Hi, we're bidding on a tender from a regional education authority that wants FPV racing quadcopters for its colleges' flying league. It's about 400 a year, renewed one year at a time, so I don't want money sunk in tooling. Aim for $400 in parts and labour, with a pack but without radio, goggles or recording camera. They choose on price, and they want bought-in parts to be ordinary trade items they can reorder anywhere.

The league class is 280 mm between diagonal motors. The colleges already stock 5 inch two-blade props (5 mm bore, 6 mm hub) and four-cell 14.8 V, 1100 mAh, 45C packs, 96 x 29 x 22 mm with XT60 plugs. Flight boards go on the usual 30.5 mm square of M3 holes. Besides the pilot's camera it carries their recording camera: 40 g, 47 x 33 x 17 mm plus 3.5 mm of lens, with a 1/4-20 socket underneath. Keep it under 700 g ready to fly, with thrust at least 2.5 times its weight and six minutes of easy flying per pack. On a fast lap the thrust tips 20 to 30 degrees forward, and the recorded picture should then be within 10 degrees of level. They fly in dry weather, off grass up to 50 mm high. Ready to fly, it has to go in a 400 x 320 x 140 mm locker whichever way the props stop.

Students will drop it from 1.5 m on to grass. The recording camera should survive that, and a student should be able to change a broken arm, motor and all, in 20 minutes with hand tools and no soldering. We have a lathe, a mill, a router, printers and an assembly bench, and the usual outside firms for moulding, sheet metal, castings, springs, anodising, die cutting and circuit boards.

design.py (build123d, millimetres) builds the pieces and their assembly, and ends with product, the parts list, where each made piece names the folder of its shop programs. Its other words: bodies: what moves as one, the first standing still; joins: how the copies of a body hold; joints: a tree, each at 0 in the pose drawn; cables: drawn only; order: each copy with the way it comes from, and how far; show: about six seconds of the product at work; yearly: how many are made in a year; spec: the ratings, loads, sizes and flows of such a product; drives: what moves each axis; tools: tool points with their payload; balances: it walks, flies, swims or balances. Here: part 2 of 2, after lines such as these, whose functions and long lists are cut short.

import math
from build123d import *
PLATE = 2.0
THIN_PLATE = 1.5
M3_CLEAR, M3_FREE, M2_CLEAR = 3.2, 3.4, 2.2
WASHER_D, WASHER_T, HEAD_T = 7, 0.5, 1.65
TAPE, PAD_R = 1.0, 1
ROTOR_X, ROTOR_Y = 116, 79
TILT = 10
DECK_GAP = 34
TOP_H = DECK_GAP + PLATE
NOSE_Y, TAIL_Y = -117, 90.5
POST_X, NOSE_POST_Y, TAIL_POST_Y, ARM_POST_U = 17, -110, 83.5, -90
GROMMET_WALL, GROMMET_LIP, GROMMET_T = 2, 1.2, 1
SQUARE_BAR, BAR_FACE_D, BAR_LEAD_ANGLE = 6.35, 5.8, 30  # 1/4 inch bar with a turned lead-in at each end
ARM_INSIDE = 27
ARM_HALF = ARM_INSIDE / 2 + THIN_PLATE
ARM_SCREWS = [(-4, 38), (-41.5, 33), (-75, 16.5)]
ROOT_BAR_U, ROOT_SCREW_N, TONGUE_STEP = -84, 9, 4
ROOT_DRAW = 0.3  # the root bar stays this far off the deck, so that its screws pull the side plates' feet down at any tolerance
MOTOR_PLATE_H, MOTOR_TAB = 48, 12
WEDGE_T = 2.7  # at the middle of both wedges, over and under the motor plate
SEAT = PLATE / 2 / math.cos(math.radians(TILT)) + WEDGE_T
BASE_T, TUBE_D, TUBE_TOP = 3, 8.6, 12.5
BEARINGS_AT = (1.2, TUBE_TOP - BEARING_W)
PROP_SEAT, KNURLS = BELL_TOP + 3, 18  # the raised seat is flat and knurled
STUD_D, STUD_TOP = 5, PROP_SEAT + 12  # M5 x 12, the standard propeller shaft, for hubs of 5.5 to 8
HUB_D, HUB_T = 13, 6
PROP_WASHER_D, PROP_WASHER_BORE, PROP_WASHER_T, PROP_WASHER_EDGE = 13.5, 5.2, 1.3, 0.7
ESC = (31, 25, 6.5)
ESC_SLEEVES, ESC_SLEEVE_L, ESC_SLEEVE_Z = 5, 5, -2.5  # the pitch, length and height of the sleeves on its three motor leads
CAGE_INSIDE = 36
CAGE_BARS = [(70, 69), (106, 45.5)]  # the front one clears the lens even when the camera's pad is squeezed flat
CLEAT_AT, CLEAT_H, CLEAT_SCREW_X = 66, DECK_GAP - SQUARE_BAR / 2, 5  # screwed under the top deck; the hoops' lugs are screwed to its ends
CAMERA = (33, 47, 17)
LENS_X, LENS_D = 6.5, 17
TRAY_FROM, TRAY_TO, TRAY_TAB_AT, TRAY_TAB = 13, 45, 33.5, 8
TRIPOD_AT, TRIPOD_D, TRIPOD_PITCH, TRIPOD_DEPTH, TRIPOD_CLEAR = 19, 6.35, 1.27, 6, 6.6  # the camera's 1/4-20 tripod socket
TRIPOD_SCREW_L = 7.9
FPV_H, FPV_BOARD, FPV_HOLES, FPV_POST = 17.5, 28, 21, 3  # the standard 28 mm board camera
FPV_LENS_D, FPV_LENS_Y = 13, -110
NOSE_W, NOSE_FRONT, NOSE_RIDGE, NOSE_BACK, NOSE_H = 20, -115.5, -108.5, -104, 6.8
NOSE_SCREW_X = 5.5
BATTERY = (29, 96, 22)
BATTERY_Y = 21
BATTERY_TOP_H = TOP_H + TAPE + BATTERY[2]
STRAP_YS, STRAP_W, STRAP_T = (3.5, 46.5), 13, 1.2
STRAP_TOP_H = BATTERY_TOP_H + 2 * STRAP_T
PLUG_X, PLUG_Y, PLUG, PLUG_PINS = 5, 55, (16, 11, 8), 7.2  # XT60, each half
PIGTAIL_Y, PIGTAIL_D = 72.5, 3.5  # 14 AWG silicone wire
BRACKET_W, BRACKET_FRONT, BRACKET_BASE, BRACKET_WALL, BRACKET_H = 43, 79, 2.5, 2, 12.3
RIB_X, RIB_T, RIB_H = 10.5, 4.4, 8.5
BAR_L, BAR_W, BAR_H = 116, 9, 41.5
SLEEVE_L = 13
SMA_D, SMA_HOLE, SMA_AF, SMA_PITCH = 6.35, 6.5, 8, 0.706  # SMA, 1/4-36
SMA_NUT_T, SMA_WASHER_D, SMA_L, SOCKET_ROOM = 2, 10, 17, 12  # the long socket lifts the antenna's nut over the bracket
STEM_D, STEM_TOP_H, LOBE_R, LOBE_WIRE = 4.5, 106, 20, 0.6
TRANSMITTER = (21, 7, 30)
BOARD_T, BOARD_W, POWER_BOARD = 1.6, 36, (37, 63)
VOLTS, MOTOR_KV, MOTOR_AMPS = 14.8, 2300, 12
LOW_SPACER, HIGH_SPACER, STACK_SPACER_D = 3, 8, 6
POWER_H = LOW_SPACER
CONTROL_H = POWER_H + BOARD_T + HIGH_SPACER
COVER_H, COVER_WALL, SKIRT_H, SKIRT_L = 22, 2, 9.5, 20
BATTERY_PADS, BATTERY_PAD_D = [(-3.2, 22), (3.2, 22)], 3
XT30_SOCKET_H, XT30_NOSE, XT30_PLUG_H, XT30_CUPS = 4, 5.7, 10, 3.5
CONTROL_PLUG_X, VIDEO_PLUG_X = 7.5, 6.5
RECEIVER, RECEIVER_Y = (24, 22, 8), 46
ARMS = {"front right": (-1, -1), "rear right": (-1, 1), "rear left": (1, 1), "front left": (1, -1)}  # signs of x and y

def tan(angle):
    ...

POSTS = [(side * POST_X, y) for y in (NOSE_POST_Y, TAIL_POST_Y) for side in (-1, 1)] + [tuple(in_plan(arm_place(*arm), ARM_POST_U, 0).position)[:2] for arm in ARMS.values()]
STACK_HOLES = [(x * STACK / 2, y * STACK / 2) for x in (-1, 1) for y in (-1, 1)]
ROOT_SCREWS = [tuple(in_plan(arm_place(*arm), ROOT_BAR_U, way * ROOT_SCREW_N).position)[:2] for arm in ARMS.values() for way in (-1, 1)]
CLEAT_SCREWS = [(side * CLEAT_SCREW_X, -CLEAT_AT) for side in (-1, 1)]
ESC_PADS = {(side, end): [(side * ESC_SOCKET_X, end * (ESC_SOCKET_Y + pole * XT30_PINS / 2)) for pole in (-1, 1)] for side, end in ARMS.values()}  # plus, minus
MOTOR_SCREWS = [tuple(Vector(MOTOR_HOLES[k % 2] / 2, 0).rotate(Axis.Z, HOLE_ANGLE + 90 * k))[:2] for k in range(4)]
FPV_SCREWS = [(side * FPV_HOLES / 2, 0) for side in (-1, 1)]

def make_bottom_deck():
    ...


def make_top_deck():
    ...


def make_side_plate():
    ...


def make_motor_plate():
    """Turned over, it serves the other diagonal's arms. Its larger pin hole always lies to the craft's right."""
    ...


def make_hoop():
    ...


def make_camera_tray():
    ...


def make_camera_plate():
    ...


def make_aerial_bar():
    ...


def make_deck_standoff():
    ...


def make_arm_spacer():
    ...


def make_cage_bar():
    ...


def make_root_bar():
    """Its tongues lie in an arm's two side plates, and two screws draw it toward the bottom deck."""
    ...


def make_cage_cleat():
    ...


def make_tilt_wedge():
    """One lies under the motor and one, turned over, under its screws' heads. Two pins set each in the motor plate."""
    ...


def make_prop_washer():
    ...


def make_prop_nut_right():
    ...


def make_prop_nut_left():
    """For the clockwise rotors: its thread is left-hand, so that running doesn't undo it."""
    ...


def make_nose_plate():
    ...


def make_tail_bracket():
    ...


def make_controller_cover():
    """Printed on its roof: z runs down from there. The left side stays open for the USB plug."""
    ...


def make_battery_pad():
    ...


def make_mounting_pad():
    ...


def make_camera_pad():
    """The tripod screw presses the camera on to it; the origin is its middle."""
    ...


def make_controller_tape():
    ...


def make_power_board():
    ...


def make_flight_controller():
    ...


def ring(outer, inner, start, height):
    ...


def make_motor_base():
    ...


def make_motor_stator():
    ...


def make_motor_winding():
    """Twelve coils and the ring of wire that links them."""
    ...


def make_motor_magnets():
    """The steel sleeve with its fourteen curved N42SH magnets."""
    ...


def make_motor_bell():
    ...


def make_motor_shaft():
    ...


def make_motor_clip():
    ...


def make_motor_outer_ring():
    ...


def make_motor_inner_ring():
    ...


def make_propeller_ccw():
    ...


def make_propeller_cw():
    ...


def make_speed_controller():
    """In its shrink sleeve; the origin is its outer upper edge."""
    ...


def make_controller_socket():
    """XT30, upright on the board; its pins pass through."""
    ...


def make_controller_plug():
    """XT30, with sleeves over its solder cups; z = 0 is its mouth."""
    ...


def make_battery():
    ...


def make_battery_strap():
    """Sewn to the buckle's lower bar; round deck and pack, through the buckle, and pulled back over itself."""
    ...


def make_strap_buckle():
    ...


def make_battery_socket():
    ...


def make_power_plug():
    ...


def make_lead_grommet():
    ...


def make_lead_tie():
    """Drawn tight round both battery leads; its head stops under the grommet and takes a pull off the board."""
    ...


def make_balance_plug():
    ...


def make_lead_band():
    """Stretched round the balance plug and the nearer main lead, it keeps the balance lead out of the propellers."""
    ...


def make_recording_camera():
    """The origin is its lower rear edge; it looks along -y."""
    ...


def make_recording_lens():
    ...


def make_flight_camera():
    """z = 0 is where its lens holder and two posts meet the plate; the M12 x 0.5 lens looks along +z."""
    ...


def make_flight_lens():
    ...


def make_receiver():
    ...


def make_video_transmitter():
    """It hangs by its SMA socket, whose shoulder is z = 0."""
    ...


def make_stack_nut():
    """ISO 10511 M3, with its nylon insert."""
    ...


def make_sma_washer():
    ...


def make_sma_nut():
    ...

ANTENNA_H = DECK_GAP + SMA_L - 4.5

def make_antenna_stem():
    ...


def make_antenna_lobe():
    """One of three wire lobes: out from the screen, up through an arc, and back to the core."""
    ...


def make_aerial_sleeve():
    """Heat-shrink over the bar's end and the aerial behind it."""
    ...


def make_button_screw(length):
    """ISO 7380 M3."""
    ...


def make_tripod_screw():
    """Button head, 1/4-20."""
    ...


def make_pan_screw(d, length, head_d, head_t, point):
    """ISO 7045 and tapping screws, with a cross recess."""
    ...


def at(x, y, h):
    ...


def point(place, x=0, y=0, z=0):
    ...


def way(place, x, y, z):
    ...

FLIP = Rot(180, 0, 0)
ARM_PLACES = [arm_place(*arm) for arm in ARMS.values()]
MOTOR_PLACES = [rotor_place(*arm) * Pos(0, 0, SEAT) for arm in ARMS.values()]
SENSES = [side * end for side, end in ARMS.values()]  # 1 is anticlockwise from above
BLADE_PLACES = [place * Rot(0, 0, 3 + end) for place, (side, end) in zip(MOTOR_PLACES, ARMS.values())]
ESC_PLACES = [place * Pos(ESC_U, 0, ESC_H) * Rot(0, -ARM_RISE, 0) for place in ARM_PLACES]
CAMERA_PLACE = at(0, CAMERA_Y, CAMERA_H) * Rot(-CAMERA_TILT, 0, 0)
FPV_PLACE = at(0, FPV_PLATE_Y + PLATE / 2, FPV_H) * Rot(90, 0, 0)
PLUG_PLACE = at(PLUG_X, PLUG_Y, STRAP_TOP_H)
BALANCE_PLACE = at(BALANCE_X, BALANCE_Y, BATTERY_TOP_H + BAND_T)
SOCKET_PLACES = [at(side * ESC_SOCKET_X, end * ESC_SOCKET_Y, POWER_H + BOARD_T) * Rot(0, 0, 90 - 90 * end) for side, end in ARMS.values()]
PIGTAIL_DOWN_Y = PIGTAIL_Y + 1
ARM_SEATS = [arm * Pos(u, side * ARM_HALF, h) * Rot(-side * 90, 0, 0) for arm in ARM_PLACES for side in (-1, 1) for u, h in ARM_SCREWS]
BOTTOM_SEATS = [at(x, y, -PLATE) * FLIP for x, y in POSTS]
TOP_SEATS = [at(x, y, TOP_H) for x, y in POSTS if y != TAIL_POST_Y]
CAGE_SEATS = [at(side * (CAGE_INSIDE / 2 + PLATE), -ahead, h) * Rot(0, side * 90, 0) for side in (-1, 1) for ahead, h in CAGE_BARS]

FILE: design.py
CLEAT_SEATS = [at(x, y, TOP_H) for x, y in CLEAT_SCREWS]
ROOT_SEATS = [at(x, y, -PLATE) * FLIP for x, y in ROOT_SCREWS]
LUG_SEATS = [at(side * (CAGE_INSIDE / 2 + PLATE), -CLEAT_AT, CLEAT_H) * Rot(0, side * 90, 0) for side in (-1, 1)]  # close under the deck, without washers
TAIL_SEATS = [at(x, y, TOP_H + BRACKET_BASE) for x, y in POSTS if y == TAIL_POST_Y]
STACK_SEATS = [at(x, y, -PLATE) * FLIP for x, y in STACK_HOLES]
FRAME_SEATS = ARM_SEATS + BOTTOM_SEATS + TOP_SEATS + CAGE_SEATS + CLEAT_SEATS + ROOT_SEATS
ON_WASHER = Pos(0, 0, WASHER_T)
ON_PROP = Pos(0, 0, PROP_SEAT + HUB_T + PROP_WASHER_T) * Rot(0, 0, 40)

if __name__ == "__main__":
    side_plate, motor_plate, hoop, wedge = make_side_plate(), make_motor_plate(), make_hoop(), make_tilt_wedge()
    standoff, arm_spacer, cage_bar, root_bar = make_deck_standoff(), make_arm_spacer(), make_cage_bar(), make_root_bar()
    prop_washer, right_nut, left_nut, ccw, cw = make_prop_washer(), make_prop_nut_right(), make_prop_nut_left(), make_propeller_ccw(), make_propeller_cw()
    base, stator, winding, magnets, bell = make_motor_base(), make_motor_stator(), make_motor_winding(), make_motor_magnets(), make_motor_bell()
    shaft, clip, outer_ring, inner_ring = make_motor_shaft(), make_motor_clip(), make_motor_outer_ring(), make_motor_inner_ring()
    esc, esc_tape, esc_socket, esc_plug = make_speed_controller(), make_controller_tape(), make_controller_socket(), make_controller_plug()
    lobe, sleeve, strap, buckle = make_antenna_lobe(), make_aerial_sleeve(), make_battery_strap(), make_strap_buckle()
    frame_screw, tail_screw, stack_screw = make_button_screw(8), make_button_screw(10), make_button_screw(30)
    motor_screw, camera_screw, tapping_screw = make_pan_screw(2, 10, 4, 1.6, 0.25), make_pan_screw(2, 6, 4, 1.6, 0.25), make_pan_screw(2.2, 6.5, 4.2, 1.8, 1.7)
    washer, stack_nut = ring(WASHER_D, M3_CLEAR, 0, WASHER_T), make_stack_nut()
    low_spacer, high_spacer = ring(STACK_SPACER_D, M3_CLEAR, 0, LOW_SPACER), ring(STACK_SPACER_D, M3_CLEAR, 0, HIGH_SPACER)
    assembly = Compound(children=[
        at(0, 0, -PLATE) * make_bottom_deck(),  # Bottom deck-1
        at(0, 0, DECK_GAP) * make_top_deck(),  # Top deck-1
        *[at(x, y, 0) * standoff for x, y in POSTS],  # Deck standoff
        *[arm * Pos(0, n, 0) * Rot(90, 0, 0) * side_plate for arm in ARM_PLACES for n in (THIN_PLATE - ARM_HALF, ARM_HALF)],  # Side plate
        *[arm * Pos(u, ARM_INSIDE / 2, h) * Rot(90, 0, 0) * arm_spacer for arm in ARM_PLACES for u, h in ARM_SCREWS],  # Arm spacer
        *[arm * Pos(ROOT_BAR_U, ARM_HALF, ROOT_DRAW + SQUARE_BAR / 2) * Rot(90, 0, 0) * root_bar for arm in ARM_PLACES],  # Root bar
        *[arm * Pos(0, 0, MOTOR_PLATE_H) * Rot(90 + 90 * side * end, 0, 90 + 90 * side) * Pos(0, 0, -PLATE / 2) * motor_plate for arm, (side, end) in zip(ARM_PLACES, ARMS.values())],  # Motor plate
        *[at(side * ROTOR_X, end * ROTOR_Y, MOTOR_PLATE_H) * Rot(TILT + turn, 0, 0) * Pos(0, 0, -SEAT) * Rot(0, 0, 180) * wedge for side, end in ARMS.values() for turn in (180, 0)],  # Tilt wedge
        *[place * base for place in MOTOR_PLACES],  # Motor base
        *[place * stator for place in MOTOR_PLACES],  # Motor stator
        *[place * winding for place in MOTOR_PLACES],  # Motor winding
        *[place * Pos(0, 0, z) * outer_ring for place in MOTOR_PLACES for z in BEARINGS_AT],  # Motor outer ring
        *[place * Pos(0, 0, z) * inner_ring for place in BLADE_PLACES for z in BEARINGS_AT],  # Motor inner ring
        *[place * shaft for place in BLADE_PLACES],  # Motor shaft
        *[place * clip for place in BLADE_PLACES],  # Motor clip
        *[place * magnets for place in BLADE_PLACES],  # Motor magnets
        *[place * bell for place in BLADE_PLACES[0::2]],  # Motor bell right
        *[place * bell for place in BLADE_PLACES[1::2]],  # Motor bell left
        *[place * Pos(x, y, -2 * SEAT) * FLIP * motor_screw for place in MOTOR_PLACES for x, y in MOTOR_SCREWS],  # Motor screw
        *[place * Pos(0, 0, PROP_SEAT) * ccw for place in BLADE_PLACES[0::2]],  # Propeller CCW
        *[place * Pos(0, 0, PROP_SEAT) * cw for place in BLADE_PLACES[1::2]],  # Propeller CW
        *[place * Pos(0, 0, PROP_SEAT + HUB_T) * prop_washer for place in BLADE_PLACES],  # Prop washer
        *[place * ON_PROP * right_nut for place in BLADE_PLACES[0::2]],  # Prop nut right
        *[place * ON_PROP * left_nut for place in BLADE_PLACES[1::2]],  # Prop nut left
        *[place * esc for place in ESC_PLACES],  # Speed controller
        *[place * Pos(-ESC[0] / 2, side * ESC[1] / 2, -ESC[2] / 2) * Rot(-side * 90, 0, 0) * esc_tape for place in ESC_PLACES for side in (-1, 1)],  # Controller tape
        *[at(x, 0, 0) * Rot(0, 0, -90) * Rot(90, 0, 0) * hoop for x in (-CAGE_INSIDE / 2, CAGE_INSIDE / 2 + PLATE)],  # Hoop
        *[at(-CAGE_INSIDE / 2, -ahead, h) * Rot(0, 90, 0) * cage_bar for ahead, h in CAGE_BARS],  # Cage bar
        at(-CAGE_INSIDE / 2, -CLEAT_AT, CLEAT_H) * Rot(0, 90, 0) * Rot(0, 0, -90) * make_cage_cleat(),  # Cage cleat-1
        CAMERA_PLACE * Pos(0, 0, -TAPE - PLATE) * make_camera_tray(),  # Camera tray-1
        CAMERA_PLACE * Pos(0, -(TRAY_FROM + TRAY_TO) / 2, -TAPE) * make_camera_pad(),  # Camera pad-1
        CAMERA_PLACE * make_recording_camera(),  # Recording camera-1
        CAMERA_PLACE * Pos(0, -TRIPOD_AT, -TAPE - PLATE) * FLIP * make_tripod_screw(),  # Tripod screw-1
        CAMERA_PLACE * Pos(LENS_X, -CAMERA[1] - 1.9, CAMERA[2] / 2) * Rot(90, 0, 0) * make_recording_lens(),  # Recording lens-1
        FPV_PLACE * Pos(0, -FPV_H) * make_camera_plate(),  # Camera plate-1
        FPV_PLACE * make_flight_camera(),  # Flight camera-1
        at(0, FPV_LENS_Y + 0.8, FPV_H) * Rot(90, 0, 0) * make_flight_lens(),  # Flight lens-1
        *[FPV_PLACE * Pos(x, y, PLATE) * camera_screw for x, y in FPV_SCREWS],  # Camera screw
        at(0, 0, 0) * make_nose_plate(),  # Nose plate-1
        *[at(side * NOSE_SCREW_X, NOSE_RIDGE, -PLATE) * FLIP * tapping_screw for side in (-1, 1)],  # Tapping screw
        *[at(x, y, 0) * low_spacer for x, y in STACK_HOLES],  # Low spacer
        at(0, 0, POWER_H) * make_power_board(),  # Power board-1
        *[place * esc_socket for place in SOCKET_PLACES],  # Controller socket
        *[place * Pos(0, 0, XT30_SOCKET_H) * esc_plug for place in SOCKET_PLACES],  # Controller plug
        *[at(x, y, POWER_H + BOARD_T) * high_spacer for x, y in STACK_HOLES],  # High spacer
        at(0, 0, CONTROL_H) * make_flight_controller(),  # Flight controller-1
        at(0, 0, COVER_H) * FLIP * make_controller_cover(),  # Controller cover-1
        *[at(x, y, COVER_H) * stack_nut for x, y in STACK_HOLES],  # Stack nut
        at(0, RECEIVER_Y, 0) * make_mounting_pad(),  # Mounting pad-1
        at(0, RECEIVER_Y, TAPE) * make_receiver(),  # Receiver-1
        at(0, 0, TOP_H) * make_tail_bracket(),  # Tail bracket-1
        at(0, TAIL_Y, BAR_H) * Rot(-90, 0, 0) * make_aerial_bar(),  # Aerial bar-1
        *[at(side * RIB_X, TAIL_Y + THIN_PLATE, BAR_H) * Rot(-90, 0, 0) * tapping_screw for side in (-1, 1)],  # Tapping screw
        *[at(side * (BAR_L - SLEEVE_L) / 2, TAIL_Y, BAR_H) * sleeve for side in (-1, 1)],  # Aerial sleeve
        at(0, TAIL_POST_Y, DECK_GAP) * make_video_transmitter(),  # Video transmitter-1
        at(0, TAIL_POST_Y, TOP_H + BRACKET_BASE) * make_sma_washer(),  # SMA washer-1
        at(0, TAIL_POST_Y, TOP_H + BRACKET_BASE + WASHER_T) * make_sma_nut(),  # SMA nut-1
        at(0, TAIL_POST_Y, ANTENNA_H) * make_antenna_stem(),  # Antenna stem-1
        *[at(0, TAIL_POST_Y, STEM_TOP_H) * Rot(0, 0, turn) * lobe for turn in (-60, 60, 180)],  # Antenna lobe
        at(0, BATTERY_Y, TOP_H) * make_battery_pad(),  # Battery pad-1
        at(0, BATTERY_Y, TOP_H + TAPE) * make_battery(),  # Battery-1
        *[at(0, y, DECK_GAP) * strap for y in STRAP_YS],  # Battery strap
        *[at(0, y, DECK_GAP) * buckle for y in STRAP_YS],  # Strap buckle
        PLUG_PLACE * make_battery_socket(),  # Battery socket-1
        PLUG_PLACE * make_power_plug(),  # Power plug-1
        BALANCE_PLACE * make_balance_plug(),  # Balance plug-1
        BALANCE_PLACE * make_lead_band(),  # Lead band-1
        at(PLUG_X, PIGTAIL_Y, DECK_GAP) * make_lead_grommet(),  # Lead grommet-1
        at(PLUG_X, PIGTAIL_DOWN_Y, DECK_GAP - GROMMET_T) * make_lead_tie(),  # Lead tie-1
        *[seat * washer for seat in FRAME_SEATS + TAIL_SEATS + STACK_SEATS],  # Washer
        *[seat * ON_WASHER * frame_screw for seat in FRAME_SEATS],  # Frame screw
        *[seat * frame_screw for seat in LUG_SEATS],  # Frame screw
        *[seat * ON_WASHER * tail_screw for seat in TAIL_SEATS],  # Tail screw
        *[seat * ON_WASHER * stack_screw for seat in STACK_SEATS],  # Stack screw
    ])

CARBON = {"material": "phenolic laminate", "finish": "#3a3a3c plastic"}
INSULATING = {"material": "phenolic laminate", "finish": "#161617 plastic"}
ANODISED = {"material": "aluminium 6061-T6", "finish": "black anodised"}
MOTOR = "brushless outrunner motor 1706, 2300 rpm/V, 14.8 V 12 A"
ANTENNA = "cloverleaf antenna 5.8 GHz, SMA"
PACK = "lithium polymer battery 4S 14.8 V 1100 mAh 45C, XT60"
STRAP = "hook-and-loop battery strap 13 x 160 with buckle"
RECORDER = "HD recording camera with its own cell"
BOARD_CAMERA = "FPV board camera 28 x 28, 1/3 inch sensor, 2.8 mm lens, 5 V 0.5 W"


def made(folder, kind, **more):
    return {"folder": folder, **kind, **more}


def bought(name, finish, grams, **more):
    return {"bought": name, "finish": finish, "grams": grams, **more}


def thread(male, d, pitch, start, end):
    return {"male": male, "d": d, "pitch": pitch, "from": list(start), "to": list(end)}


STUD = thread(True, STUD_D, 0.8, (0, 0, STUD_TOP), (0, 0, PROP_SEAT + 2))
PRINTED = {"material": "PETG", "finish": "#1c1c1d plastic"}
FOAM = {"material": "foam", "finish": "black foam"}
RUBBER = {"material": "rubber EPDM", "finish": "black rubber"}

pieces = {
    "Bottom deck": made("bottom_deck", CARBON),
    "Top deck": made("top_deck", CARBON),
    "Side plate": made("side_plate", CARBON),
    "Motor plate": made("motor_plate", CARBON),
    "Hoop": made("hoop", CARBON),
    "Camera tray": made("camera_tray", CARBON),
    "Camera plate": made("camera_plate", CARBON),
    "Aerial bar": made("aerial_bar", INSULATING),
    "Deck standoff": made("deck_standoff", ANODISED),
    "Arm spacer": made("arm_spacer", ANODISED),
    "Cage bar": made("cage_bar", ANODISED),
    "Root bar": made("root_bar", ANODISED),
    "Cage cleat": made("cage_cleat", ANODISED),
    "Prop washer": made("prop_washer", ANODISED),
    "Prop nut right": made("prop_nut_right", ANODISED),
    "Prop nut left": made("prop_nut_left", ANODISED),
    "Tilt wedge": made("tilt_wedge", ANODISED),
    "Nose plate": made("nose_plate", PRINTED),
    "Tail bracket": made("tail_bracket", PRINTED),
    "Controller cover": made("controller_cover", PRINTED, finish="#3c3c3e plastic"),
    "Battery pad": made("battery_pad", FOAM),
    "Mounting pad": made("mounting_pad", FOAM),
    "Camera pad": made("camera_pad", RUBBER),
    "Controller tape": made("controller_tape", FOAM),
    "Power board": {"folder": "power_board", "material": "FR4", "finish": "black plastic"},
    "Flight controller": {"folder": "flight_controller", "material": "FR4", "finish": "black plastic"},
    "Motor base": bought(MOTOR, "black anodised", 2.5, material="aluminium 6061-T6", threads=[thread(False, 2, 0.4, (x, y, 0), (x, y, BASE_T)) for x, y in MOTOR_SCREWS]),
    "Motor stator": bought(MOTOR, "blackened steel", 3.5, material="electrical steel M270-35A"),
    "Motor winding": bought(MOTOR, "#4a2a18 paint", 3.5, material="copper"),
    "Motor outer ring": bought(MOTOR, "steel", 0.3, material="bearing steel 100Cr6"),
    "Motor inner ring": bought(MOTOR, "steel", 0.2, material="bearing steel 100Cr6"),
    "Motor shaft": bought(MOTOR, "steel", 1, material="stainless steel 420"),
    "Motor clip": bought(MOTOR, "blackened steel", 0.05, material="spring steel"),
    "Motor magnets": bought(MOTOR, "#202022 paint", 5.5, material="mild steel S235"),
    "Motor bell right": bought(MOTOR, "black anodised", 3.3, material="aluminium 7075-T6", threads=[STUD]),
    "Motor bell left": bought(MOTOR, "black anodised", 3.3, material="aluminium 7075-T6", threads=[{**STUD, "left": True}]),
    "Propeller CCW": bought("propeller 5 x 3 inch, anticlockwise, 5 mm bore", "#161617 plastic", 1.5, material="PA6-GF30"),
    "Propeller CW": bought("propeller 5 x 3 inch, clockwise, 5 mm bore", "#161617 plastic", 1.5, material="PA6-GF30"),
    "Controller socket": bought("XT30 board socket 15 A, upright", "#2a2a2b plastic", 0.8, material="PA6"),
    "Controller plug": bought("XT30 plug 15 A", "#2a2a2b plastic", 0.8, material="PA6"),
    "Speed controller": bought("brushless speed controller 20 A, 2-4S, in shrink sleeve", "#121213 plastic", 10),
    "Battery": bought(PACK, "#111112 plastic", 125),
    "Battery socket": bought(PACK, "#2a2a2b plastic", 4, material="PA6"),
    "Balance plug": bought(PACK, "#3a3a3b plastic", 0.5),
    "Power plug": bought("XT60 plug 60 A", "#2a2a2b plastic", 4, material="PA6"),  # its nylon shell shrouds both contacts
    "Lead grommet": bought("oval rubber grommet for a 21 x 10 hole in 2 mm sheet", "black rubber", 0.5, material="rubber"),
    "Lead tie": bought("cable tie 2.5 x 100, cut short", "black plastic", 0.1, material="PA6"),
    "Lead band": bought("silicone band 12 x 3", "black rubber", 0.1, material="silicone"),
    "Battery strap": bought(STRAP, "#454547 fabric", 2.5, material="fabric"),
    "Strap buckle": bought(STRAP, "blackened steel", 0.6, material="mild steel S235"),
    "Recording camera": bought(RECORDER, "#323234 plastic", 39, threads=[thread(False, TRIPOD_D, TRIPOD_PITCH, (0, -TRIPOD_AT, 0), (0, -TRIPOD_AT, TRIPOD_DEPTH))]),
    "Tripod screw": bought("button head socket screw 1/4-20 x 5/16", "blackened steel", 3.3, material="bolt steel 23MnB4", threads=[thread(True, TRIPOD_D, TRIPOD_PITCH, (0, 0, 0), (0, 0, -TRIPOD_SCREW_L))]),
    "Recording lens": bought(RECORDER, "#9aa0a6 plastic", 0.1, material="glass"),
    "Flight camera": bought(BOARD_CAMERA, "#141415 plastic", 12, threads=[thread(False, 2, 0.4, (x, y, 0), (x, y, -FPV_POST - BOARD_T)) for x, y in FPV_SCREWS]),
    "Flight lens": bought(BOARD_CAMERA, "#d8dce0 plastic", 0.1, material="glass"),
    "Receiver": bought("radio receiver 2.4 GHz, serial, 5 V 0.5 W", "#2c2c2e plastic", 6),
    "Video transmitter": bought("video transmitter 5.8 GHz 200 mW, 5 V 350 mA, SMA", "#18181a plastic", 8, threads=[thread(True, SMA_D, SMA_PITCH, (0, 0, SMA_L), (0, 0, 1))]),
    "SMA washer": bought("toothed lock washer 1/4 for SMA sockets", "blackened steel", 0.2, material="spring steel"),
    "SMA nut": bought("SMA panel nut 1/4-36", "brass", 0.5, material="brass C360", threads=[thread(False, SMA_D, SMA_PITCH, (0, 0, 0), (0, 0, SMA_NUT_T))]),
    "Antenna stem": bought(ANTENNA, "#141415 plastic", 9, threads=[thread(False, SMA_D, SMA_PITCH, (0, 0, 0), (0, 0, 4.5))]),
    "Antenna lobe": bought(ANTENNA, "#e4e4e4 paint", 0.15, material="copper"),
    "Aerial sleeve": bought("heat-shrink sleeve 9.5 mm", "#404042 plastic", 0.2, material="PVC"),
    "Low spacer": bought("nylon spacer M3 x 3", "black plastic", 0.1, material="PA6"),
    "High spacer": bought("nylon spacer M3 x 8", "black plastic", 0.2, material="PA6"),
    "Stack nut": {"bought": "ISO10511 M3", "finish": "blackened steel"},
    "Washer": {"bought": "ISO7089 M3", "finish": "blackened steel"},
    "Frame screw": {"bought": "ISO7380 M3x8", "finish": "chrome"},
    "Tail screw": {"bought": "ISO7380 M3x10", "finish": "chrome"},
    "Stack screw": {"bought": "ISO7380 M3x30", "finish": "chrome"},
    "Motor screw": {"bought": "ISO7045 M2x10"},
    "Camera screw": {"bought": "ISO7045 M2x6"},
    "Tapping screw": {"bought": "TAPPING 2.2x6.5"},
}


UP, DOWN = [0, 0, 1], [0, 0, -1]


def copies(name, first, count=1):
    return [f"{name}-{first + k}" for k in range(count)]


def put(names, source=None, travel=30, **more):
    return {"put": names, **({"from": source, "travel": travel} if source else {}), **more}


def screwed(first, count, source):
    return [put(copies("Washer", first, count), source, 10), put(copies("Frame screw", first, count), source, 12)]


def handed(name, k):
    return f"{name} {'right' if SENSES[k] > 0 else 'left'}-{k // 2 + 1}"


def motor_fixed(k):
    return [f"Motor {part}-{k + 1}" for part in ("base", "stator", "winding")] + copies("Motor outer ring", 2 * k + 1, 2)


def motor_turning(k):
    return [handed("Motor bell", k)] + [f"Motor {part}-{k + 1}" for part in ("magnets", "shaft", "clip")] + copies("Motor inner ring", 2 * k + 1, 2)


def propeller_copy(k):
    return f"Propeller {'CCW' if SENSES[k] > 0 else 'CW'}-{k // 2 + 1}"


def arm_group(k, name):
    above, below = way(MOTOR_PLACES[k], 0, 0, 1), way(MOTOR_PLACES[k], 0, 0, -1)
    near, far = way(ARM_PLACES[k], 0, -1, 0), way(ARM_PLACES[k], 0, 1, 0)
    controller = [put(copies("Speed controller", k + 1)), put(copies("Controller tape", 2 * k + 1), near, 5), put(copies("Controller tape", 2 * k + 2), far, 5)]
    return {"group": f"{name} arm", "steps": [
        put(copies("Motor plate", k + 1)),
        put(copies("Tilt wedge", 2 * k + 1), above, 10),
        put(motor_fixed(k) + motor_turning(k), above, 10),
        put(copies("Tilt wedge", 2 * k + 2), below, 10),
        put(copies("Motor screw", 4 * k + 1, 4), below, 15),
        put(copies("Side plate", 2 * k + 1), near, 10),
        put(copies("Arm spacer", 3 * k + 1, 3), far, 35),
        *screwed(6 * k + 1, 3, near),
        put(copies("Root bar", k + 1), far, 35),
        {"group": f"{name} controller", "steps": controller},
        put([f"@{name} controller"], far, 35),
        put(copies("Side plate", 2 * k + 2), far, 10),
        *screwed(6 * k + 4, 3, far),
    ]}


def arm_steps(k, name):
    """An arm is built and its motor's leads soldered on the bench; it is then screwed down and plugged in before the next comes."""
    return [arm_group(k, name), put([f"@{name} arm"], UP, 45), *screwed(45 + 2 * k, 2, DOWN), put(copies("Controller plug", k + 1), UP, 10)]


def rotor_steps(k):
    above = way(MOTOR_PLACES[k], 0, 0, 1)
    return [put([propeller_copy(k)], above, 20), put(copies("Prop washer", k + 1), above, 10), put([handed("Prop nut", k)], above, 10)]


# Screws that go into metal get medium thread lock: M3 at 0.5 N m (0.2 in the root bars, the printed bracket and the stack), M2 at 0.1 N m.
# Tabs are bonded with toughened epoxy as their group is closed. The battery's lead is soldered to the power board on the bench;
# nothing is soldered in the frame. The propeller nuts take 0.4 N m, and tighten if a propeller slips.
# The antenna and the propellers go on before the battery is plugged in.
order = [
    put(["Bottom deck-1"]),
    put(copies("Deck standoff", 3, 6), UP, 10),
    *screwed(27, 6, DOWN),
    put(["Nose plate-1"], UP, 40),
    put(copies("Tapping screw", 1, 2), DOWN, 10),
    put(copies("Washer", 55, 4), DOWN, 10),
    put(copies("Stack screw", 1, 4), DOWN),
    put(copies("Low spacer", 1, 4), UP),
    {"group": "power board", "steps": [put(["Power board-1"]), put(copies("Controller socket", 1, 4), UP, 10)]},
    put(["@power board"], UP, 40),
    put(copies("High spacer", 1, 4), UP),
    put(["Flight controller-1"], UP),
    put(["Controller cover-1"], UP),
    put(copies("Stack nut", 1, 4), UP, 10),
    put(["Mounting pad-1"], UP, 40),
    put(["Receiver-1"], UP, 40),
    {"group": "flight camera", "steps": [put(["Camera plate-1"]), put(["Flight camera-1", "Flight lens-1"], [0, 1, 0], 20), put(copies("Camera screw", 1, 2), [0, -1, 0], 20)]},
    put(["@flight camera"], UP, 45),
    *[step for k, name in enumerate(ARMS) for step in arm_steps(k, name)],
    {"group": "cage", "steps": [
        put(["Hoop-1"]),
        put(["Camera tray-1"], [1, 0, 0], 10),
        put(["Camera pad-1"], way(CAMERA_PLACE, 0, 0, 1), 10),
        put(copies("Cage bar", 1, 2), [1, 0, 0], 45),
        *screwed(39, 2, [-1, 0, 0]),
        put(["Hoop-2"], [1, 0, 0], 10),
        *screwed(41, 2, [1, 0, 0]),
    ]},
    {"group": "tail", "steps": [
        put(["Tail bracket-1"]),
        put(["Aerial bar-1"], [0, 1, 0], 10),
        put(copies("Tapping screw", 3, 2), [0, 1, 0], 10),
        put(["Aerial sleeve-1"], [-1, 0, 0], 20),
        put(["Aerial sleeve-2"], [1, 0, 0], 20),
    ]},
    {"group": "upper deck", "steps": [
        put(["Top deck-1"]),
        put(copies("Deck standoff", 1, 2), DOWN, 10),  # the hoops will overhang these two screws
        *screwed(33, 2, UP),
        put(["Cage cleat-1"], DOWN, 15),
        *screwed(43, 2, UP),
        put(["@cage"], UP, 15),
        put(["Frame screw-53"], [-1, 0, 0], 12),
        put(["Frame screw-54"], [1, 0, 0], 12),
        put(["Recording camera-1", "Recording lens-1"], path=[way(CAMERA_PLACE, 0, 0, 2), way(CAMERA_PLACE, 0, -65, 0)]),
        put(["Tripod screw-1"], way(CAMERA_PLACE, 0, 0, -1), 20),
        put(["@tail"], UP, 10),
        put(["Video transmitter-1"], DOWN, 20),
        put(["SMA washer-1"], UP, 15),
        put(["SMA nut-1"], UP, 15),
    ]},
    put(["@upper deck"], UP, 70),
    *screwed(35, 4, UP),
    put(copies("Washer", 53, 2), UP, 15),
    put(copies("Tail screw", 1, 2), UP, 25),
    *screwed(25, 2, DOWN),
    put(["Lead grommet-1"], UP, 10),
    put(["Lead tie-1"], in_place="tied"),
    put(["Antenna stem-1"] + copies("Antenna lobe", 1, 3), UP, 15),
    *[step for k in range(4) for step in rotor_steps(k)],
    put(["Battery pad-1"], UP),
    put(["Battery-1", "Balance plug-1", "Battery socket-1"], UP, 40),
    put(["Lead band-1"], in_place="tied"),
    put(copies("Battery strap", 1, 2) + copies("Strap buckle", 1, 2), in_place="threaded"),
    put(["Power plug-1"], path=[[0, 7, 0], [0, 0, 25]]),
]

joins = [
    *[[f"Controller tape-{n + 1}", other, "glue"] for n in range(8) for other in (f"Speed controller-{n // 2 + 1}", f"Side plate-{n + 1}")],
    *[[f"Motor plate-{n // 2 + 1}", f"Side plate-{n + 1}", "glue"] for n in range(8)],
    *[["Camera tray-1", hoop, "glue"] for hoop in copies("Hoop", 1, 2)],
    ["Camera plate-1", "Bottom deck-1", "glue"],
    ["Camera pad-1", "Camera tray-1", "glue"],
    ["Mounting pad-1", "Bottom deck-1", "glue"], ["Mounting pad-1", "Receiver-1", "glue"],
    ["Battery pad-1", "Top deck-1", "glue"],
    *[[strap, held, "tie"] for strap in copies("Battery strap", 1, 2) for held in ("Battery-1", "Top deck-1")],  # closed by hook and loop
    ["Power plug-1", "Battery socket-1", "press"],  # sprung contacts that part by hand
    *[[socket, "Power board-1", "solder"] for socket in copies("Controller socket", 1, 4)],
    *[[f"Controller plug-{k}", f"Controller socket-{k}", "press"] for k in range(1, 5)],  # sprung contacts likewise
    ["Lead band-1", "Balance plug-1", "tie"],
    ["Flight lens-1", "Flight camera-1", "glue"], ["Recording lens-1", "Recording camera-1", "glue"],
    *[[sleeve, "Aerial bar-1", "press"] for sleeve in copies("Aerial sleeve", 1, 2)],  # shrunk on with hot air
]


def lead(d, finish, corners):
    """A cable on the frame along straight runs, rounded at each corner to a little over three diameters."""
    corners = [Vector(corner) for corner in corners]
    runs = [(b - a).normalized() for a, b in zip(corners, corners[1:])]
    stations = [(corners[0], runs[0])]
    for corner, before, after in zip(corners[1:], runs, runs[1:]):
        reach = 3.2 * d * tan(before.get_angle(after) / 2)
        stations += [(corner - before * reach, before), (corner + after * reach, after)]
    stations.append((corners[-1], runs[-1]))
    return {"d": d, "finish": finish, "through": [["frame", list(spot), list(heading)] for spot, heading in stations]}


def spot(x, y, h):
    return point(at(x, y, h))


GREY_GREEN, BLACK, DARK = "#66716f rubber", "black rubber", "#3a3a3c rubber"
PAD_H = POWER_H + BOARD_T
POWER_PLUG_H, CONTROL_PLUG_H = PAD_H + 1.5, CONTROL_H + BOARD_T + 1.5
POWER_FRONT, PACK_FRONT = -POWER_BOARD[1] / 2, BATTERY_Y - BATTERY[1] / 2
TRANSMITTER_FRONT = TAIL_POST_Y - TRANSMITTER[1] / 2
CAMERA_SOCKET = point(FPV_PLACE, 0, 9, -FPV_POST - BOARD_T - 3)

def arm_leads(k, side, end):
    """Three phases to the motor, plus and minus to the XT30 plug, and the signal pair to the flight controller."""
    arm, motor, esc = ARM_PLACES[k], MOTOR_PLACES[k], ESC_PLACES[k]
    inward = -side * end  # the side of the arm that faces the craft's middle
    colour = GREY_GREEN if end < 0 else BLACK
    leads = [lead(1.5, GREY_GREEN, [point(motor, -7, 1.7 * j, 2.6), point(motor, -12, 1.7 * j, 1.7), point(arm, -20, 1.8 * j + 2 * side, 52.5), point(arm, -29, 2.4 * j + 5 * side, 42.5),
                                    point(esc, ESC_SLEEVE_L + 3, j * ESC_SLEEVES, ESC_SLEEVE_Z), point(esc, ESC_SLEEVE_L, j * ESC_SLEEVES, ESC_SLEEVE_Z)]) for j in (-1, 0, 1)]
    cups_h = PAD_H + XT30_SOCKET_H + XT30_PLUG_H + XT30_CUPS
    for (x, y), rise in zip(ESC_PADS[side, end], (2.3, 0)):
        run_h = cups_h + 6 + rise
        leads.append(lead(1.8, colour, [point(esc, -ESC[0], inward * 7, rise - 4.6), point(arm, -104, inward * 7, run_h), spot(x, y, run_h), spot(x, y, cups_h)]))
    signal = [point(esc, -ESC[0], -inward * 5, -4.5), point(arm, -108, -inward * 5, 18.5), spot(side * CONTROL_PLUG_X, end * 34, CONTROL_PLUG_H), spot(side * CONTROL_PLUG_X, end * BOARD_W / 2, CONTROL_PLUG_H)]
    return leads + [lead(1.2, colour, signal)]


def past_stack(x, drop):
    """Down the stack's right side and on to the video transmitter."""
    return [spot(x, -17, 21 - drop), spot(x, -4, 6 - drop), spot(x, 10, 5 - drop), spot(x, 22, 7.5 - drop), spot(x + 1.5, 37, 13.5 - drop), spot(-6, 68, 17 - 2 * drop), spot(-6, TRANSMITTER_FRONT, 17 - 2 * drop)]


def over_pack(x, d):
    """Out of the pack's front end and back along its top, over the front strap."""
    ahead, over = PACK_FRONT - d - 0.2, STRAP_TOP_H + d / 2 + 0.1
    return [spot(x, PACK_FRONT + 0.3, BATTERY_TOP_H - 18), spot(x, ahead, BATTERY_TOP_H - 12), spot(x, ahead, over), spot(x, 16, over)]


def battery_leads(j):
    """One pole: from the cells to the XT60 pair, and on through the top deck to the power board."""
    pin, pin_h, down, (pad_x, pad_y) = PLUG_X + j * PLUG_PINS / 2, STRAP_TOP_H + PLUG[2] / 2, PLUG_X + j * PIGTAIL_D / 2, BATTERY_PADS[j > 0]
    loop_y = PLUG_Y + PLUG[1] + 3.3 * PIGTAIL_D
    return [lead(PIGTAIL_D, BLACK, over_pack(1.9 * j - 0.5, PIGTAIL_D) + [spot(pin, 36, pin_h), spot(pin, PLUG_Y - PLUG[1], pin_h)]),
            lead(PIGTAIL_D, DARK, [spot(pin, PLUG_Y + PLUG[1], pin_h), spot(down, loop_y, pin_h), spot(down, loop_y, 49), spot(down, PIGTAIL_DOWN_Y, 42), spot(down, PIGTAIL_DOWN_Y, 15),
                                   spot(pad_x, 34, 11.8), spot(pad_x, pad_y, PAD_H + 1.2)])]


def aerial(side):
    behind, tip = TAIL_Y + THIN_PLATE + 0.6, BAR_L / 2
    return lead(1, DARK, [spot(side * 9, RECEIVER_Y + RECEIVER[1] / 2, 5), spot(side * 12.5, 76, 5), spot(side * 12.5, behind + 0.3, 12), spot(side * 16, behind, BAR_H),
                          spot(side * (tip + 4), behind, BAR_H), spot(side * (tip + 4), behind, BAR_H - 6)])


# Rails and wiring:
#   14.8 V, 48 A peak: battery, XT60 pair (pulling it is the hard stop), 14 AWG to the power board's planes.
#     Each rotor: a 20 A fuse and a keyed XT30 socket on the board, a 20 AWG pair to its 20 A speed controller, three phases to
#     its motor (9 A at full throttle, 12 A peak). The controller senses the rotor by back EMF and brakes it electrically; its
#     signal pair comes from timer output M1 to M4 of the flight controller.
#   5 V, 0.75 A: a 2 A fuse and a step-down converter on the power board, one plugged lead each to flight controller (with the
#     battery's sense wire), video transmitter and flight camera. The receiver takes 5 V and gives its serial signal on one lead,
#     whose four-way JST SH plug doesn't enter the flight controller's three-way power socket. The transmitter's and flight
#     camera's outlets are two-way JST PH, which the motors' two-way JST SH signal plugs don't enter.
#   USB 5 V, 0.3 A, for setting up: it and the converter each feed the flight controller through a diode, so USB powers
#     only that board and the receiver. A TVS array guards its data lines.
#   3.3 V, 0.1 A: regulator on the flight controller, for processor and gyroscope. Its firmware disarms all four motors when
#     the radio link is lost, and sounds the buzzer at 3.5 V a cell. A racing pack has no cut-off, since one would drop the craft.
cables = [
    *[cable for k, arm in enumerate(ARMS.values()) for cable in arm_leads(k, *arm)],
    *battery_leads(-1),
    *battery_leads(1),
    lead(2.6, DARK, over_pack(-8.5, 2.6) + [point(BALANCE_PLACE, 0, -3.5, 2)]),  # balance lead
    lead(1.2, BLACK, [spot(0, POWER_FRONT, POWER_PLUG_H), spot(0, POWER_FRONT - 5, POWER_PLUG_H), spot(0, POWER_FRONT - 5, CONTROL_PLUG_H), spot(0, -BOARD_W / 2, CONTROL_PLUG_H)]),  # controller's supply
    lead(1.2, BLACK, [spot(0, BOARD_W / 2, CONTROL_PLUG_H), spot(0, 24, CONTROL_PLUG_H), spot(0, 30, 6), spot(0, RECEIVER_Y - RECEIVER[1] / 2, 5)]),  # receiver
    lead(1.2, GREY_GREEN, [spot(-VIDEO_PLUG_X, POWER_FRONT, POWER_PLUG_H), spot(-VIDEO_PLUG_X, -37, POWER_PLUG_H), spot(-21.5, -37, 12), *past_stack(-21.5, 2)]),  # transmitter's supply
    lead(1.2, BLACK, [spot(VIDEO_PLUG_X, POWER_FRONT, POWER_PLUG_H), spot(VIDEO_PLUG_X, -45, POWER_PLUG_H), CAMERA_SOCKET + (4, 6, 0), CAMERA_SOCKET + (3, 0, 0)]),  # camera's supply
    lead(1.2, GREY_GREEN, [CAMERA_SOCKET - (3, 0, 0), CAMERA_SOCKET + (-4, 6, 0), spot(-6, -55, 23.5), spot(-22, -35, 23.5), *past_stack(-22.5, 0)]),  # video
    aerial(-1),
    aerial(1),
]

ROTORS = [f"{name} rotor" for name in ARMS]
TORQUE_PER_AMP = 60 / (2 * math.pi * MOTOR_KV)


def spin(front, rear, right=1.0, left=1.0):
    return {name: sense * (front if end < 0 else rear) * (right if side < 0 else left) for name, sense, (side, end) in zip(ROTORS, SENSES, ARMS.values())}


product = {
    "name": "FPV racing quadcopter",
    "yearly": 400,
    "pieces": pieces,
    "bodies": {"frame": ["Bottom deck-1"], **{name: motor_turning(k) + [propeller_copy(k), f"Prop washer-{k + 1}", handed("Prop nut", k)] for k, name in enumerate(ROTORS)}},
    "joins": joins,
    "joints": [{"name": name, "type": "hinge", "on": "frame", "moves": name, "at": list(point(place, 0, 0, TUBE_TOP / 2)), "axis": way(place, 0, 0, 1)} for name, place in zip(ROTORS, MOTOR_PLACES)],
    "drives": [{"joint": name, "by": [f"Motor stator-{k + 1}", f"Motor magnets-{k + 1}"], "rated": round(0.75 * MOTOR_AMPS * TORQUE_PER_AMP, 3), "peak": round(MOTOR_AMPS * TORQUE_PER_AMP, 3), "speed": MOTOR_KV * VOLTS * 6, "brake": False} for k, name in enumerate(ROTORS)],
    "tools": [{"on": "Camera tray-1", "at": list(point(CAMERA_PLACE, 0, -CAMERA[1] / 2, CAMERA[2] / 2)), "payload_kg": 0.04}],
    "balances": True,
    "cables": cables,
    "order": order,
    "show": [
        {"move": spin(360, 360), "seconds": 1.5},
        {"move": spin(1800, 1800), "seconds": 1.5, "steady": True},
        {"move": spin(3240, 3960), "seconds": 1.5, "steady": True},
        {"move": spin(4320, 5040, left=1.25), "seconds": 1.5, "steady": True},
    ],
    "spec": {
        "grams": 630,
        "volts": VOLTS, "watts": round(4 * MOTOR_AMPS * VOLTS), "run_hours": 0.1,  # peak power; a hover takes 115 W
        "mates": [["Bottom deck-1", "holes 30.5"]],
        "loads": [{"on": f"Motor plate-{k + 1}", "newtons": 5, "way": way(place, 0, 0, 1), "at": list(point(place, 0, 0, -WEDGE_T))} for k, place in enumerate(MOTOR_PLACES)],  # thrust on a fresh pack; 4.3 N at 14.8 V
    },
}
